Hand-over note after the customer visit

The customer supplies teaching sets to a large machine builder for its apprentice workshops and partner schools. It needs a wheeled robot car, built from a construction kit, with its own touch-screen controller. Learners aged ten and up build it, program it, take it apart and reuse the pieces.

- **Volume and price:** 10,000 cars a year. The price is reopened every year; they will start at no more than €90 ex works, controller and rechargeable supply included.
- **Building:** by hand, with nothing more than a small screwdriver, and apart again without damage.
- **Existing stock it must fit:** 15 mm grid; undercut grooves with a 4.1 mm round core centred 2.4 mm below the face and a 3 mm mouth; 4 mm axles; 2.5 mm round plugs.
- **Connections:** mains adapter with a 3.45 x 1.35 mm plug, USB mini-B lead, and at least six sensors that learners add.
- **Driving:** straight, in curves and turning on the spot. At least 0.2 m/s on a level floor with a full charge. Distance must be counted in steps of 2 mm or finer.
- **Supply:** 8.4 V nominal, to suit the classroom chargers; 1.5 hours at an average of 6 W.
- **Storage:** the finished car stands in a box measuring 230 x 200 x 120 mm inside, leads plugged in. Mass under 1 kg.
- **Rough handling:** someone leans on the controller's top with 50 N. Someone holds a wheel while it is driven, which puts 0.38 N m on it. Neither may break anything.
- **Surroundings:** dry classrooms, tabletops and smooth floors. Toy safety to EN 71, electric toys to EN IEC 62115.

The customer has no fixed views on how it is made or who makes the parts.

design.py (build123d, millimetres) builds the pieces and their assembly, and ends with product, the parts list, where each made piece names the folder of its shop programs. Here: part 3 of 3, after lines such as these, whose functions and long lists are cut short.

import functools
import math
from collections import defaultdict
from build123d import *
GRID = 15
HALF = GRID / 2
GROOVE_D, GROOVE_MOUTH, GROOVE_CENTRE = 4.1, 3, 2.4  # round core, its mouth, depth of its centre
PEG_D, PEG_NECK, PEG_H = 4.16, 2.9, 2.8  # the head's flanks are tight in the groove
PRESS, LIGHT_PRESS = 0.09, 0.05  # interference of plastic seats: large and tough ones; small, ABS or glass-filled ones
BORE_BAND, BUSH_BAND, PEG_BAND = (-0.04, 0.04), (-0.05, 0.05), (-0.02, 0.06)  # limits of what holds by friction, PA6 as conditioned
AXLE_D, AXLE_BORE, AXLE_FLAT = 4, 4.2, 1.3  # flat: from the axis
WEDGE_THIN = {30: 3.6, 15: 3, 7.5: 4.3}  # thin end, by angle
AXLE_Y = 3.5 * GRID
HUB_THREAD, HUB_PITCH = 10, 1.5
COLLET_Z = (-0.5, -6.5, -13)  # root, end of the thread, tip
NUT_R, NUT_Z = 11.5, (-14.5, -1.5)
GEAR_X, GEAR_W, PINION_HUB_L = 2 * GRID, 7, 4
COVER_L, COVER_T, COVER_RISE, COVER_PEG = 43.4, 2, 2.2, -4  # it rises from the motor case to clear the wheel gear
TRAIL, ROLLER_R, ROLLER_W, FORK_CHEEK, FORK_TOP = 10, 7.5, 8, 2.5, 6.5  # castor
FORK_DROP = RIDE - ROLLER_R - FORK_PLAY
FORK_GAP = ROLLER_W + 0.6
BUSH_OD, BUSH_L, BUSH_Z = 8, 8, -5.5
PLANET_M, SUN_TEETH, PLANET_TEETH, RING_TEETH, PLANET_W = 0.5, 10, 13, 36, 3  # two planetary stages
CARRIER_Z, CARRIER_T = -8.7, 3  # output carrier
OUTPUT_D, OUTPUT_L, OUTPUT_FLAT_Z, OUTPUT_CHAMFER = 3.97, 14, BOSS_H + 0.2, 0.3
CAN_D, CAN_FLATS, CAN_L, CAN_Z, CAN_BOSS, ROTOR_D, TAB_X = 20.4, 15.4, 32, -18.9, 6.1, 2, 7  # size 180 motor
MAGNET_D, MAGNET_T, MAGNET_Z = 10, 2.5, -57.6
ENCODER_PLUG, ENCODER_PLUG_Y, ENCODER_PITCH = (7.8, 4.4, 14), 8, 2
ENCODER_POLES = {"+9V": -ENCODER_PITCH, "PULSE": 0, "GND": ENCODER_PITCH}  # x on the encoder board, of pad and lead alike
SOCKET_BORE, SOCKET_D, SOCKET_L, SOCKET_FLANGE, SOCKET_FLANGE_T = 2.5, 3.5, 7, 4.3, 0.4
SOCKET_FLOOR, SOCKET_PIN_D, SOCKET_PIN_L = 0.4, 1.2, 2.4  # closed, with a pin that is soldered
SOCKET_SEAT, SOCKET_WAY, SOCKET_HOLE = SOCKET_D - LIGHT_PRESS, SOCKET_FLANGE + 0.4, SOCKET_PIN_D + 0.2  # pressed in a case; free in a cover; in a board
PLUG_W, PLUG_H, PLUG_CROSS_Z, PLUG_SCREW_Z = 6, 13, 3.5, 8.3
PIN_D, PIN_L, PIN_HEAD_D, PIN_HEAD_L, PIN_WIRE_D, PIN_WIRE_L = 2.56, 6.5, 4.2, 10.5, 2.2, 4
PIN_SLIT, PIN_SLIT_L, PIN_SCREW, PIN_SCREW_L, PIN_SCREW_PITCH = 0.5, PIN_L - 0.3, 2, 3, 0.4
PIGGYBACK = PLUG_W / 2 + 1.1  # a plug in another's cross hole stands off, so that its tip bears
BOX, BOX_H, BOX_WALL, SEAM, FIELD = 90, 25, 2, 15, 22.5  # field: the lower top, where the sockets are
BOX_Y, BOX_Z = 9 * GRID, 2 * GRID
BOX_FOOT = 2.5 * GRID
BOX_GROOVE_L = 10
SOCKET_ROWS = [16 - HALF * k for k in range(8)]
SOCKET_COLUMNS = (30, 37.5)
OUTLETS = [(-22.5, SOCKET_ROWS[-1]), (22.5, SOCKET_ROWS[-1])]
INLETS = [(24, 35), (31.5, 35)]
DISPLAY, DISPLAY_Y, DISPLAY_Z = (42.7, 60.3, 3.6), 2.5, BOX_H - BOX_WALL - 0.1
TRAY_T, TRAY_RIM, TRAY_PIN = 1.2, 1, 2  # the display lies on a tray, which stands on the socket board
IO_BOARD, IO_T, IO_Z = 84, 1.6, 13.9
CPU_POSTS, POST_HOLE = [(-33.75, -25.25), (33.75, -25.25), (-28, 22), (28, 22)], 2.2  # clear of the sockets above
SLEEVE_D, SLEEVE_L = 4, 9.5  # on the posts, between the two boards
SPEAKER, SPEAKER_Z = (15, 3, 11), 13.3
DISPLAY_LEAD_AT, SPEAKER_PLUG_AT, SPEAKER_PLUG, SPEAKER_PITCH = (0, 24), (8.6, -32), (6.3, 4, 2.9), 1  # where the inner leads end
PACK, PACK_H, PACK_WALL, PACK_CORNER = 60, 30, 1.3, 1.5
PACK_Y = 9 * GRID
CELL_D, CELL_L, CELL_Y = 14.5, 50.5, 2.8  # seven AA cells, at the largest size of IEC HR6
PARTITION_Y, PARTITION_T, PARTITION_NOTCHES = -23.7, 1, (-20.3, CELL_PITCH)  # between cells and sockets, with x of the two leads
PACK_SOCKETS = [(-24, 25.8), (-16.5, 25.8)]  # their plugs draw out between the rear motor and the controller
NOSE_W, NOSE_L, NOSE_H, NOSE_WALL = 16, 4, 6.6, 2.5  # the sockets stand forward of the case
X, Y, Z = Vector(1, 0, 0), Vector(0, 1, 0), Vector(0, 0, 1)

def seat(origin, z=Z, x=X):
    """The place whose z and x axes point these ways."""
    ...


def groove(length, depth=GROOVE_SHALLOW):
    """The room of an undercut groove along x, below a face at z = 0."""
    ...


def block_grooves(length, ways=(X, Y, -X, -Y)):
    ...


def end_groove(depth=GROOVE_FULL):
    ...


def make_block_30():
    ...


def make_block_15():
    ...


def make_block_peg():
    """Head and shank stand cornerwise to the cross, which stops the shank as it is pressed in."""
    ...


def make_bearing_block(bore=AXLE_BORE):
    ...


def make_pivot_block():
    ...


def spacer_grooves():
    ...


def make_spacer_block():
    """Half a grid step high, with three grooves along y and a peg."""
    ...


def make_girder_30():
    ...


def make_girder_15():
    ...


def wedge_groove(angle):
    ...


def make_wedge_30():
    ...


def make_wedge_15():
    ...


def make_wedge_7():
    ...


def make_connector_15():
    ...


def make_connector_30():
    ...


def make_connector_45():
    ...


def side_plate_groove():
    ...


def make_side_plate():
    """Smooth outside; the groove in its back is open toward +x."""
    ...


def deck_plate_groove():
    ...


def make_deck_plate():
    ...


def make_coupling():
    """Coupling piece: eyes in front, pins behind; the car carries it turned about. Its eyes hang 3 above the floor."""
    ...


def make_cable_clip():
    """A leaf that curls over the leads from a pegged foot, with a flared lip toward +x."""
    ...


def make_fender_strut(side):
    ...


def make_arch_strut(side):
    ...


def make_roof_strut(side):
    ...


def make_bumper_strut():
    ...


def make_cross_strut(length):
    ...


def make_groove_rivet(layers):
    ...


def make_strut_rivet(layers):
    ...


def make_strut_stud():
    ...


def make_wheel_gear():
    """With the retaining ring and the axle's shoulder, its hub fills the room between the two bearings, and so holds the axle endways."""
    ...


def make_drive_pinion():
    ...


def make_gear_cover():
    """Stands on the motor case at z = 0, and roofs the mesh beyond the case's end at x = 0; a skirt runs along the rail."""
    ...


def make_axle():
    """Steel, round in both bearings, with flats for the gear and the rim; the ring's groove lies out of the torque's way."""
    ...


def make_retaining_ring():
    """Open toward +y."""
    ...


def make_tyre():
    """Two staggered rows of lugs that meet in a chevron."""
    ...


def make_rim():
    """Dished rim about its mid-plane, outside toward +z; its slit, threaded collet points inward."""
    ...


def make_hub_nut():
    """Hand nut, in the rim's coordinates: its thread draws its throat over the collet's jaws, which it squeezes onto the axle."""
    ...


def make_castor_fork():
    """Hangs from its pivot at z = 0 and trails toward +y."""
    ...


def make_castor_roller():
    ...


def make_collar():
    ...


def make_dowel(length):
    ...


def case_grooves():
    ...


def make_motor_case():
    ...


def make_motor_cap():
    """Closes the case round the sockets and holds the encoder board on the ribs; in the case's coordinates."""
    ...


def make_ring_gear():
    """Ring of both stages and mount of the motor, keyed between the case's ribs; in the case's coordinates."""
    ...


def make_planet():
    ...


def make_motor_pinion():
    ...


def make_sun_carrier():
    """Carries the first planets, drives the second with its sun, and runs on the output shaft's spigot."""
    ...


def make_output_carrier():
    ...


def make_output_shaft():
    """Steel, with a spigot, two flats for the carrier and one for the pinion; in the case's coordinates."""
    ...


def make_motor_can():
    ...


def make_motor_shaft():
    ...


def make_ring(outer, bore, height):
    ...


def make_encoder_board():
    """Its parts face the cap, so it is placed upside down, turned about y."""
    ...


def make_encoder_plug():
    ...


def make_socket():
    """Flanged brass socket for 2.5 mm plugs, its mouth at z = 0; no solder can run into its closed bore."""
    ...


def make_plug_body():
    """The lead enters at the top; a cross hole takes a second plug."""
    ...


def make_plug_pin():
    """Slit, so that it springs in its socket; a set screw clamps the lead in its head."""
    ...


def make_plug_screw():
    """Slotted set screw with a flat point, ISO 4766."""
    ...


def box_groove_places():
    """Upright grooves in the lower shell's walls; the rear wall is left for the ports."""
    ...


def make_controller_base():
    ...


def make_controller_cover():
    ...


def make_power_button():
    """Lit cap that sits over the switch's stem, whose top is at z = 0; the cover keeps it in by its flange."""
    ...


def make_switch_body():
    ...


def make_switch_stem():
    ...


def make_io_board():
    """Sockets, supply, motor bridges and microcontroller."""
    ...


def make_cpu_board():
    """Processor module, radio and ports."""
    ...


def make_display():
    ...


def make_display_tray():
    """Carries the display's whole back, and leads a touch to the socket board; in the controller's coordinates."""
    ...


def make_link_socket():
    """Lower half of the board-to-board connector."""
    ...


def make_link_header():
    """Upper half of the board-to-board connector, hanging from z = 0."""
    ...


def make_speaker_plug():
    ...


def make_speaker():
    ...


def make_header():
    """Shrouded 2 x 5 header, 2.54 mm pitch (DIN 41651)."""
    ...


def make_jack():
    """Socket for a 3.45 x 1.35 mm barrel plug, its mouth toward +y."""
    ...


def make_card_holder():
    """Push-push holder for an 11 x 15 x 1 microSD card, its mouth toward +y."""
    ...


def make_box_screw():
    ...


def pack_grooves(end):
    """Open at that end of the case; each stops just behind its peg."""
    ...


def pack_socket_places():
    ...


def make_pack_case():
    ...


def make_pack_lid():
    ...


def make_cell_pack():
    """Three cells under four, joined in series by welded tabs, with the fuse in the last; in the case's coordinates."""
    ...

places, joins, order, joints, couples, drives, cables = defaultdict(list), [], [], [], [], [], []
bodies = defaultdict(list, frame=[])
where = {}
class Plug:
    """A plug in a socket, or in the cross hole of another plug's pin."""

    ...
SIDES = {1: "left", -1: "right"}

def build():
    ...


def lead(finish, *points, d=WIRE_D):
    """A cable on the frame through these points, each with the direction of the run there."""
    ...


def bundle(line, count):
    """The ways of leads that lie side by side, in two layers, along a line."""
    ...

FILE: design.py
def wiring(motors, pack_plugs, sockets):
    """Plugs in the controller, and every lead; gives those plugs."""
    plugs = []

    def in_box(colour, spot, turn=0):
        top = BOX_H if spot in INLETS else FIELD
        plugs.append(Plug(colour, Pos(spot[0], BOX_Y + spot[1], BOX_Z + top) * Rot(0, 0, turn), sockets[spot]))
        return plugs[-1]

    def arch(rise, plug):
        """From a lead's rising point over to the top of a standing plug."""
        top, rise = plug.tail[1], Vector(rise)
        height = top.Z + 2 + min((top - rise).length / 5, 4.5)
        return [rise, Vector((rise.X + top.X) / 2, (rise.Y + top.Y) / 2, height), *plug.tail[::-1]]

    def up_the_side(y):
        return [(48.5, y - 9, 33), (48.5, y, 43), (47, y + 1, 52), (44, y + 1, 57.5)], (42.6, y, 64)

    def under_the_roof(y):
        return [(50, y + 16, 33), (50.5, y + 17, 41), (49, y + 7, 49), (44.5, y + 1, 54.7), (40, y, 58)], (38.5, y, 65)

    (inner, outer), rows = SOCKET_COLUMNS, SOCKET_ROWS
    inlets = [in_box("Red", INLETS[0], -90), in_box("Green", INLETS[1])]
    outlet = in_box("Red", OUTLETS[1])
    plugs.append(Plug("Red", where[outlet.pin] * seat((PIGGYBACK, 0, PLUG_CROSS_Z), X, Z), outlet.pin))
    stacked = plugs[-1]
    trunks = {1: bundle([(-31, 25, 27), (-17, 26.5, 26), (-4, 29.5, 25.6), (1, 37.5, 26.6), (0, 48, 26.5), (-6, 64, 28), (-6, 76, 28), (5, 81.5, 26.8), (18, 82, 26),
                         (36, 84, 27), (48, 89, 27), (50, 100, 28), (49, 112, 29)], 5),
              -1: bundle([(49, 88, 22), (53, 98, 22.5), (53, 112, 25)], 5)}
    for k, (side, motor) in enumerate(motors.items()):
        def turned(x, y, z):
            return Vector(x * side, AXLE_Y + (y - AXLE_Y) * side, z)

        top, bottom = motor["plugs"]
        starts = [[*top.tail, turned(-47, 21, 20.5), *([(-45.5, 23, 25.5), (-39, 23.5, 27.5)] if side > 0 else [])],
                  [*bottom.tail, turned(-47.5, 21, -5), turned(-46, 25.5, -8.5), turned(-41.5, 27, -4), turned(-41.5, 26, 8), turned(-41.5, 26, 20)]]
        for net in ("+9V", "PULSE", "GND"):
            tail = [(motor["connector"] * Pos(ENCODER_POLES[net], 0, ENCODER_PLUG[2] + z)).position for z in (-4, 0.3)]
            starts.append([*tail, tail[1] + turned(-3.8, AXLE_Y, 3.5) - Y * AXLE_Y, *([tail[1] + Vector(-1.5, -1, 9.5)] if side > 0 else [])])
        ends = []
        for n, (colour, x) in enumerate((("Red", inner), ("Green", outer))):
            climb, rise = up_the_side(BOX_Y + rows[k] - 1 + 1.4 * n)
            ends.append(climb + arch(rise, in_box(colour, (x, rows[k]))))
        climb, rise = under_the_roof(BOX_Y + rows[6] - 1.5)
        ends.append(climb + arch(rise, outlet) if side > 0 else [(51.5, 120, 35), (51, 116, 44), (48.5, 106, 52), (44, 99.5, 55.6), *stacked.tail[::-1]])
        for n, (colour, x) in enumerate((("Red", outer), ("Green", inner))):
            climb, rise = under_the_roof(BOX_Y + rows[6] + 1.3 * (n + k))
            ends.append(climb + arch(rise, in_box(colour, (x, rows[4 + k]))))
        for finish, start, trunk, end in zip((RED_LEAD, RED_LEAD, RED_LEAD, BLACK_LEAD, GREEN_LEAD), starts, trunks[side], ends):
            lead(finish, *start, *trunk, *end)
    supply = bundle([(-6, 87, 25), (12, 87.8, 24.4), (32, 87.5, 24), (47, 87.5, 31), (47.5, 100, 31), (47.5, 125, 30)], 2)
    for n, (start, trunk, inlet) in enumerate(zip(pack_plugs, supply, inlets)):
        climb, rise = up_the_side(BOX_Y + rows[0] + 3 + 1.4 * n)
        lead(RED_LEAD, *start.tail, start.tail[1] + Vector(3.5, -4, 0), *trunk, *climb, *arch(rise, inlet))

    # Inside the accumulator and the controller
    pack, box = Vector(0, PACK_Y, 0), Vector(0, BOX_Y, BOX_Z)
    front, rear, pin = CELL_Y - CELL_L / 2, CELL_Y + CELL_L / 2, -PACK / 2 - NOSE_L + SOCKET_L + SOCKET_PIN_L / 2
    ((plus_x, z), (minus_x, _)), (first, last) = PACK_SOCKETS, PARTITION_NOTCHES
    low, high, lane = z - SOCKET_PIN_D / 2, PACK_H - 3, pin - 0.5
    lead(RED_LEAD, *(pack + Vector(p) for p in ((plus_x, pin, low), (plus_x, pin, low - 2), (plus_x - 1.5, lane, 18), (plus_x + 1.5, lane, 14.5), (first + 0.8, lane, 18),
                                                 (first, lane - 1, 23.5), (first, PARTITION_Y - 1, high), (first, front, high))), d=1)
    lead(BLACK_LEAD, *(pack + Vector(p) for p in ((minus_x, pin, low), (minus_x, pin, low - 2), (minus_x + 5, lane, 18), (4, lane, 21), (last - 3, lane, high - 1), (last, PARTITION_Y, high),
                                                   (last, front + 8, high - 0.4), (last, rear - 8, high - 0.4), (last + 1.6, rear - 2.5, high + 0.4), (last + 2.8, rear - 1, high))), d=1)
    top, tail, (u, v) = IO_Z + IO_T, DISPLAY_Y - DISPLAY[1] / 2, DISPLAY_LEAD_AT
    back, under = DISPLAY_Z - DISPLAY[2] + 0.7, DISPLAY_Z - DISPLAY[2] - TRAY_T - 0.35
    lead(FLAT, *(box + Vector(p) for p in ((u, tail, back), (u, tail - 0.6, back), (u, tail - 1.7, (back + under) / 2), (u, tail - 0.6, under), (u, tail + 3, under), (u, tail + 8, under),
                                           (u, 0, under), (u, v - 10, top + 1.2), (u, v - 4.4, top + 1))), d=0.3)
    (x, y), back = SPEAKER_PLUG_AT, -BOX / 2 + BOX_WALL + 0.11 + SPEAKER[1]
    mouth, middle = x + SPEAKER_PLUG[0] / 2, top + SPEAKER_PLUG[2] / 2
    for finish, side in ((RED_LEAD, 1), (BLACK_LEAD, -1)):
        z, pole = middle + side * 0.6, y + side * SPEAKER_PITCH / 2
        lead(finish, *(box + Vector(p) for p in ((5.5, back, z), (6, back + 0.9, z), (8.5, back + 1, z), (11.5, -40.6, z), (16, -40.5, z), (18.5, -36.5, z), (17, pole - 1, z),
                                                 (mouth + 0.5, pole, middle), (mouth - 2, pole, middle))), d=0.6)
    return plugs


def made(folder, material, finish, **more):
    return {"folder": folder, "material": material, "finish": finish, **more}


def bought(name, material, finish, grams):
    return {"bought": name, "material": material, "finish": finish, "grams": grams}


def hub_thread(male, start, end):
    return [{"male": male, "d": HUB_THREAD, "pitch": HUB_PITCH, "from": [0, 0, start], "to": [0, 0, end]}]


def gauged(d, band, *spots):
    """Round faces of that diameter, each by a point on its axis."""
    return [{"at": [round(c, 3) + 0.0 for c in Vector(spot)], "d": round(d, 3), "size": list(band)} for spot in spots]


def friction_fits():
    """The limits of grooves, pegs and pressed seats, piece by piece."""

    def grooves(*rooms):
        return gauged(GROOVE_D, BORE_BAND, *((room.location * Pos(0, 0, -GROOVE_CENTRE)).position for room in rooms))

    def pegs(way, *feet):
        return gauged(PEG_D, PEG_BAND, *(Vector(foot) + way * GROOVE_CENTRE for foot in feet))

    def seats(d, *spots):
        return gauged(d, BORE_BAND, *spots)

    origin = Vector()
    bored = grooves(*block_grooves(GRID, (Y, -Y)), end_groove()) + pegs(Z, Z * GRID)
    keyholes = [(place * Pos(0, 0, GROOVE_CENTRE)).position for place in GridLocations(2 * BOX_FOOT, 2 * BOX_FOOT, 2, 2)]
    eyes = [(side * (FORK_GAP + FORK_CHEEK) / 2, TRAIL, -FORK_DROP) for side in SIDES]
    fits = {
        **{f"Block {length}": grooves(*block_grooves(length), end_groove()) for length in (2 * GRID, GRID)},
        **{f"Girder {length}": grooves(end_groove()) + pegs(Z, Z * length) for length in (2 * GRID, GRID)},
        **{f"Wedge {angle}": grooves(wedge_groove(angle)) + pegs(-Z, origin) for angle in WEDGE_THIN},
        **{f"Connector {k * GRID}": pegs(Z, origin) + pegs(-Z, origin) for k in (1, 2, 3)},
        **{f"{colour} plug body": seats(PIN_HEAD_D - PRESS, Z * PIN_HEAD_L / 2) for colour in ("Red", "Green")},
        "Block peg": pegs(Z, origin),
        "Bearing block": bored,
        "Pivot block": bored,
        "Spacer block": grooves(*spacer_grooves()) + pegs(Z, Z * HALF),
        "Side plate": grooves(side_plate_groove()),
        "Deck plate": grooves(deck_plate_groove()) + pegs(-Z, Y * HALF, -Y * HALF),
        "Coupling piece": grooves(groove(GRID)),
        "Cable clip": pegs(-Z, origin),
        "Gear cover": pegs(-Z, X * COVER_PEG),
        "Castor fork": seats(AXLE_D - PRESS, -Z * FORK_TOP / 2, *eyes),
        "Collar": seats(AXLE_D - PRESS, Z),
        "Drive pinion": seats(OUTPUT_D - PRESS, Z * PINION_HUB_L),
        "Motor pinion": seats(ROTOR_D - LIGHT_PRESS, Z * PLANET_W / 2),
        "Output carrier": seats(OUTPUT_D - LIGHT_PRESS, Z * CARRIER_T / 2),
        "Motor case": grooves(*case_grooves()) + gauged(BUSH_OD - PRESS, BUSH_BAND, Z * (BUSH_Z + BUSH_L / 2)),
        "Controller base": grooves(*(place * groove(BOX_GROOVE_L) for place in box_groove_places())) + seats(GROOVE_D, *keyholes),
        "Accumulator case": grooves(*pack_grooves(-1), *pack_grooves(1)) + seats(SOCKET_SEAT, *((place * Pos(0, 0, -NOSE_WALL / 2)).position for place in pack_socket_places())),
    }
    return {piece: {"features": features} for piece, features in fits.items()}


RED, BLACK, SILVER, GREEN = "#c8322e plastic", "#1e1f22 plastic", "#b4b8bc plastic", "#5aa85a plastic"
RED_LEAD, GREEN_LEAD, BLACK_LEAD, FLAT = "#d5452f plastic", "#7fb83c plastic", "black plastic", "#c88a2e plastic"
POM, SHAFT_STEEL = "acetal (POM)", "free-cutting steel 11SMnPb30"
MOTOR = "brushed DC motor 180, 9 V, 1.2 W, 3600 rpm, stall 0.012 N m, with D-cut front shaft and rear shaft"
SWITCH = "tactile switch 6 x 6 x 7, surface mount, 1.6 N"

if __name__ == "__main__":
    rolling = build()

    def copies(name, shape):
        return [place * shape for place in places[name]]

    plug_body = make_plug_body()
    assembly = Compound(children=[
        *copies("Block 30", make_block_30()),  # Block 30
        *copies("Block 15", make_block_15()),  # Block 15
        *copies("Block peg", make_block_peg()),  # Block peg
        *copies("Bearing block", make_bearing_block()),  # Bearing block
        *copies("Pivot block", make_pivot_block()),  # Pivot block
        *copies("Spacer block", make_spacer_block()),  # Spacer block
        *copies("Girder 30", make_girder_30()),  # Girder 30
        *copies("Girder 15", make_girder_15()),  # Girder 15
        *copies("Wedge 30", make_wedge_30()),  # Wedge 30
        *copies("Wedge 15", make_wedge_15()),  # Wedge 15
        *copies("Wedge 7.5", make_wedge_7()),  # Wedge 7.5
        *copies("Connector 15", make_connector_15()),  # Connector 15
        *copies("Connector 30", make_connector_30()),  # Connector 30
        *copies("Connector 45", make_connector_45()),  # Connector 45
        *copies("Side plate", make_side_plate()),  # Side plate
        *copies("Deck plate", make_deck_plate()),  # Deck plate
        *copies("Coupling piece", make_coupling()),  # Coupling piece
        *copies("Cable clip", make_cable_clip()),  # Cable clip
        *copies("Left fender strut", make_fender_strut(1)),  # Left fender strut
        *copies("Right fender strut", make_fender_strut(-1)),  # Right fender strut
        *copies("Left arch strut", make_arch_strut(1)),  # Left arch strut
        *copies("Right arch strut", make_arch_strut(-1)),  # Right arch strut
        *copies("Left roof strut", make_roof_strut(1)),  # Left roof strut
        *copies("Right roof strut", make_roof_strut(-1)),  # Right roof strut
        *copies("Bumper strut", make_bumper_strut()),  # Bumper strut
        *copies("Strut 75", make_cross_strut(5 * GRID)),  # Strut 75
        *copies("Strut 90", make_cross_strut(6 * GRID)),  # Strut 90
        *copies("Groove rivet 4", make_groove_rivet(1)),  # Groove rivet 4
        *copies("Groove rivet 6", make_groove_rivet(2)),  # Groove rivet 6
        *copies("Strut rivet 6", make_strut_rivet(2)),  # Strut rivet 6
        *copies("Strut rivet 8", make_strut_rivet(3)),  # Strut rivet 8
        *copies("Strut stud", make_strut_stud()),  # Strut stud
        *copies("Tyre", make_tyre()),  # Tyre
        *copies("Rim", make_rim()),  # Rim
        *copies("Hub nut", make_hub_nut()),  # Hub nut
        *copies("Axle", make_axle()),  # Axle
        *copies("Retaining ring", make_retaining_ring()),  # Retaining ring
        *copies("Wheel gear", make_wheel_gear()),  # Wheel gear
        *copies("Drive pinion", make_drive_pinion()),  # Drive pinion
        *copies("Gear cover", make_gear_cover()),  # Gear cover
        *copies("Castor fork", make_castor_fork()),  # Castor fork
        *copies("Castor roller", make_castor_roller()),  # Castor roller
        *copies("Castor pivot", make_dowel(26)),  # Castor pivot
        *copies("Roller pin", make_dowel(14)),  # Roller pin
        *copies("Collar", make_collar()),  # Collar
        *copies("Motor case", make_motor_case()),  # Motor case
        *copies("Motor cap", make_motor_cap()),  # Motor cap
        *copies("Ring gear", make_ring_gear()),  # Ring gear
        *copies("Planet", make_planet()),  # Planet
        *copies("Motor pinion", make_motor_pinion()),  # Motor pinion
        *copies("Sun carrier", make_sun_carrier()),  # Sun carrier
        *copies("Output carrier", make_output_carrier()),  # Output carrier
        *copies("Output shaft", make_output_shaft()),  # Output shaft
        *copies("Output bush", make_ring(BUSH_OD, AXLE_D, BUSH_L)),  # Output bush
        *copies("Motor", make_motor_can()),  # Motor
        *copies("Motor shaft", make_motor_shaft()),  # Motor shaft
        *copies("Encoder magnet", make_ring(MAGNET_D, ROTOR_D - 0.02, MAGNET_T)),  # Encoder magnet
        *copies("Encoder board", make_encoder_board()),  # Encoder board
        *copies("Encoder plug", make_encoder_plug()),  # Encoder plug
        *copies("Socket", make_socket()),  # Socket
        *copies("Red plug body", plug_body),  # Red plug body
        *copies("Green plug body", plug_body),  # Green plug body
        *copies("Plug pin", make_plug_pin()),  # Plug pin
        *copies("Plug screw", make_plug_screw()),  # Plug screw
        *copies("Controller base", make_controller_base()),  # Controller base
        *copies("Controller cover", make_controller_cover()),  # Controller cover
        *copies("Socket board", make_io_board()),  # Socket board
        *copies("Processor board", make_cpu_board()),  # Processor board
        *copies("Board sleeve", make_ring(SLEEVE_D, POST_HOLE, SLEEVE_L)),  # Board sleeve
        *copies("Link socket", make_link_socket()),  # Link socket
        *copies("Link header", make_link_header()),  # Link header
        *copies("Display tray", make_display_tray()),  # Display tray
        *copies("Display", make_display()),  # Display
        *copies("Loudspeaker", make_speaker()),  # Loudspeaker
        *copies("Loudspeaker plug", make_speaker_plug()),  # Loudspeaker plug
        *copies("Extension header", make_header()),  # Extension header
        *copies("Supply jack", make_jack()),  # Supply jack
        *copies("Card holder", make_card_holder()),  # Card holder
        *copies("Power switch", make_switch_body()),  # Power switch
        *copies("Power switch stem", make_switch_stem()),  # Power switch stem
        *copies("Power button", make_power_button()),  # Power button
        *copies("Case screw", make_box_screw()),  # Case screw
        *copies("Accumulator case", make_pack_case()),  # Accumulator case
        *copies("Accumulator lid", make_pack_lid()),  # Accumulator lid
        *copies("Cell pack", make_cell_pack()),  # Cell pack
    ])

    product = {
        "name": "construction-kit robot car",
        "yearly": 10000,
        "pieces": {
            "Block 30": made("block_30", "PA6", BLACK),
            "Block 15": made("block_15", "PA6", BLACK),
            "Block peg": made("block_peg", POM, BLACK),
            "Bearing block": made("bearing_block", "PA6", RED),
            "Pivot block": made("pivot_block", "PA6", RED),
            "Spacer block": made("spacer_block", POM, RED),
            "Girder 30": made("girder_30", "PA6", BLACK),
            "Girder 15": made("girder_15", "PA6", BLACK),
            "Wedge 30": made("wedge_30", POM, RED),
            "Wedge 15": made("wedge_15", POM, RED),
            "Wedge 7.5": made("wedge_7", POM, RED),
            "Connector 15": made("connector_15", POM, RED),
            "Connector 30": made("connector_30", POM, RED),
            "Connector 45": made("connector_45", POM, RED),
            "Side plate": made("side_plate", "ABS", RED),
            "Deck plate": made("deck_plate", "ABS", RED),
            "Coupling piece": made("coupling_piece", POM, RED),
            "Cable clip": made("cable_clip", POM, RED),
            "Left fender strut": made("left_fender_strut", POM, SILVER),
            "Right fender strut": made("right_fender_strut", POM, SILVER),
            "Left arch strut": made("left_arch_strut", POM, SILVER),
            "Right arch strut": made("right_arch_strut", POM, SILVER),
            "Left roof strut": made("left_roof_strut", POM, SILVER),
            "Right roof strut": made("right_roof_strut", POM, SILVER),
            "Bumper strut": made("bumper_strut", POM, SILVER),
            "Strut 75": made("strut_75", POM, SILVER),
            "Strut 90": made("strut_90", POM, SILVER),
            "Groove rivet 4": made("groove_rivet_4", POM, RED),
            "Groove rivet 6": made("groove_rivet_6", POM, RED),
            "Strut rivet 6": made("strut_rivet_6", POM, RED),
            "Strut rivet 8": made("strut_rivet_8", POM, RED),
            "Strut stud": made("strut_stud", POM, RED),
            "Tyre": made("tyre", "rubber NR", "black rubber"),
            "Rim": made("rim", POM, SILVER, threads=hub_thread(True, COLLET_Z[1], COLLET_Z[0])),
            "Hub nut": made("hub_nut", "PA6", RED, threads=hub_thread(False, NUT_Z[1], COLLET_Z[1] - 0.5)),
            "Axle": made("axle", SHAFT_STEEL, "blackened steel"),
            "Retaining ring": {"bought": "DIN6799 3.2"},
            "Wheel gear": made("wheel_gear", POM, RED),
            "Drive pinion": made("drive_pinion", "PA6", BLACK),
            "Gear cover": made("gear_cover", POM, RED),
            "Castor fork": made("castor_fork", POM, RED),
            "Castor roller": made("castor_roller", "PA6", BLACK),
            "Castor pivot": {"bought": "ISO2338 4x26"},
            "Roller pin": {"bought": "ISO2338 4x14"},
            "Collar": made("collar", POM, RED),
            "Motor case": made("motor_case", POM, RED),
            "Motor cap": made("motor_cap", POM, RED),
            "Ring gear": made("ring_gear", POM, "white plastic"),
            "Planet": made("planet", "PA6", "white plastic"),
            "Motor pinion": made("motor_pinion", POM, "white plastic"),
            "Sun carrier": made("sun_carrier", POM, "white plastic"),

            "Output carrier": made("output_carrier", "PA6-GF30", "white plastic"),
            "Output shaft": made("output_shaft", SHAFT_STEEL, "steel"),
            "Output bush": bought("sintered bronze bush 4 x 8 x 8", "sintered bronze SINT-A50, oil-soaked", "bronze, brass-coloured", 2),
            "Motor": bought(MOTOR, "steel", "zinc steel", 33),
            "Motor shaft": bought(MOTOR, "steel", "steel", 1.2),
            "Encoder magnet": bought("plastic-bonded ferrite ring magnet 10 x 2 x 2.5, six poles", "bonded ferrite", "dark grey plastic", 0.7),
            "Encoder board": made("encoder_board", "FR4", "green plastic"),
            "Encoder plug": bought("3-pole connector, 2 mm pitch, 2 A, surface-mount header with keyed plug", "PA6", "#2a5db8 plastic", 0.6),
            "Socket": bought("flanged brass socket for 2.5 mm plugs, 3.5 x 7, closed, with solder pin", "brass", "brass", 0.33),
            "Red plug body": made("plug_body", "PA6", RED),
            "Green plug body": made("plug_body", "PA6", GREEN),
            "Plug pin": made("plug_pin", "brass C260", "brass"),
            "Plug screw": {**bought("slotted set screw M2 x 3, flat point", "steel", "zinc steel", 0.06),
                           "threads": [{"male": True, "d": PIN_SCREW, "pitch": PIN_SCREW_PITCH, "from": [0, 0, 0], "to": [0, 0, -PIN_SCREW_L]}]},
            "Controller base": made("controller_base", "ABS", BLACK),
            "Controller cover": made("controller_cover", "ABS", BLACK),
            "Socket board": made("socket_board", "FR4", "green plastic"),
            "Processor board": made("processor_board", "FR4", "green plastic"),
            "Board sleeve": bought("nylon spacer sleeve 4 x 2.2 x 9.5", "PA6", "white plastic", 0.1),
            "Link socket": bought("board-to-board socket 2x8, 2.54 mm pitch, 7.1 high, 3 A, surface mount", "PA6", BLACK, 1),
            "Link header": bought("board-to-board pin header 2x8, 2.54 mm pitch, 3 A, surface mount", "PA6", BLACK, 0.8),
            "Display tray": made("display_tray", "ABS", BLACK),
            "Display": bought("2.4 inch TFT display 240 x 320 with touch panel, 3.3 V 0.3 W", "glass", "#4a78c8 plastic", 15),
            "Loudspeaker": bought("micro loudspeaker 15 x 11 x 3, 8 ohm, 0.5 W", "steel", "black plastic", 1.5),
            "Loudspeaker plug": bought("2-pole connector, 1 mm pitch, 1 A, surface-mount header with keyed plug", "PA6", "white plastic", 0.1),
            "Extension header": bought("shrouded pin header 2x5, 2.54 mm pitch, surface mount", "PA6", BLACK, 1.3),
            "Supply jack": bought("DC jack for 3.45 x 1.35 mm barrel plugs, 12 V 2 A", "PA6", BLACK, 0.6),
            "Card holder": bought("microSD card holder, push-push, surface mount", "steel", "steel", 0.5),
            "Power switch": bought(SWITCH, "PA6", "black plastic", 0.25),
            "Power switch stem": bought(SWITCH, "PA6", "black plastic", 0.05),
            "Power button": made("power_button", "PC", "#cfe6d0 plastic"),
            "Case screw": {"bought": "TAPPING 2.2x9.5"},
            "Accumulator case": made("accumulator_case", "ABS", RED),
            "Accumulator lid": made("accumulator_lid", "ABS", RED),
            "Cell pack": bought("NiMH battery pack 8.4 V 1.5 Ah, 7 x AA with welded tabs and resettable 2 A fuse", "steel", "green plastic", 190),
        },
        "tolerances": friction_fits(),
        "bodies": bodies,
        "joins": joins,
        "joints": joints,
        "couples": couples,
        "drives": drives,
        "rolls": {"along": [0, -1, 0], "wheels": rolling},
        # Rails: 8.4 V from the accumulator (1.5 Ah, fused at 2 A) to the inlet sockets, or 9 V at the jack, each through its own diode.
        # The power button switches them through Q1; behind it come 5 V, 1 A and 3.3 V, 0.3 A, and on the processor board 3.3 V, 0.8 A.
        # The fuses of the inlets (2 A), the 9 V outlets (0.5 A) and the USB host (0.75 A) are resettable.
        # The accumulator is charged where it lies, through its lead, whose plugs are pulled from the controller's top.
        # Left motor: bridge U4, outputs M1, red twin lead. Right motor: bridge U4, outputs M2, red twin lead. Each is limited to 0.8 A.
        # A held motor draws 0.45 A, which trips the 0.2 A resettable fuse on its encoder board.
        # Encoders: red from the 9 V outlet, green to ground, black to counters C1 (left) and C2 (right), which have pull-ups and clamp diodes.
        # Processor board: board-to-board connector. Display: its flat tail to J20. Loudspeaker: amplifier U6, two leads to a keyed plug.
        # The power button also stops the drives.
        "cables": cables,
        "order": order,
        "show": [
            {"move": {"power button": 0.25}, "seconds": 0.3},
            {"move": {"power button": 0}, "light": True, "seconds": 0.3},
            {"move": {"roll": 300}, "seconds": 2.4},
            {"move": {"castor swivel": 180}, "seconds": 0.6},
            {"move": {"roll": 0}, "seconds": 2.4},
        ],
        "spec": {"grams": 820, "volts": 8.4, "watts": 6, "run_hours": 1.5, "use": "toy",
                 "loads": [{"on": "Controller cover-1", "newtons": 50, "way": [0, 0, -1]}, {"joint": "left wheel", "newton_metres": 0.38}]},
    }
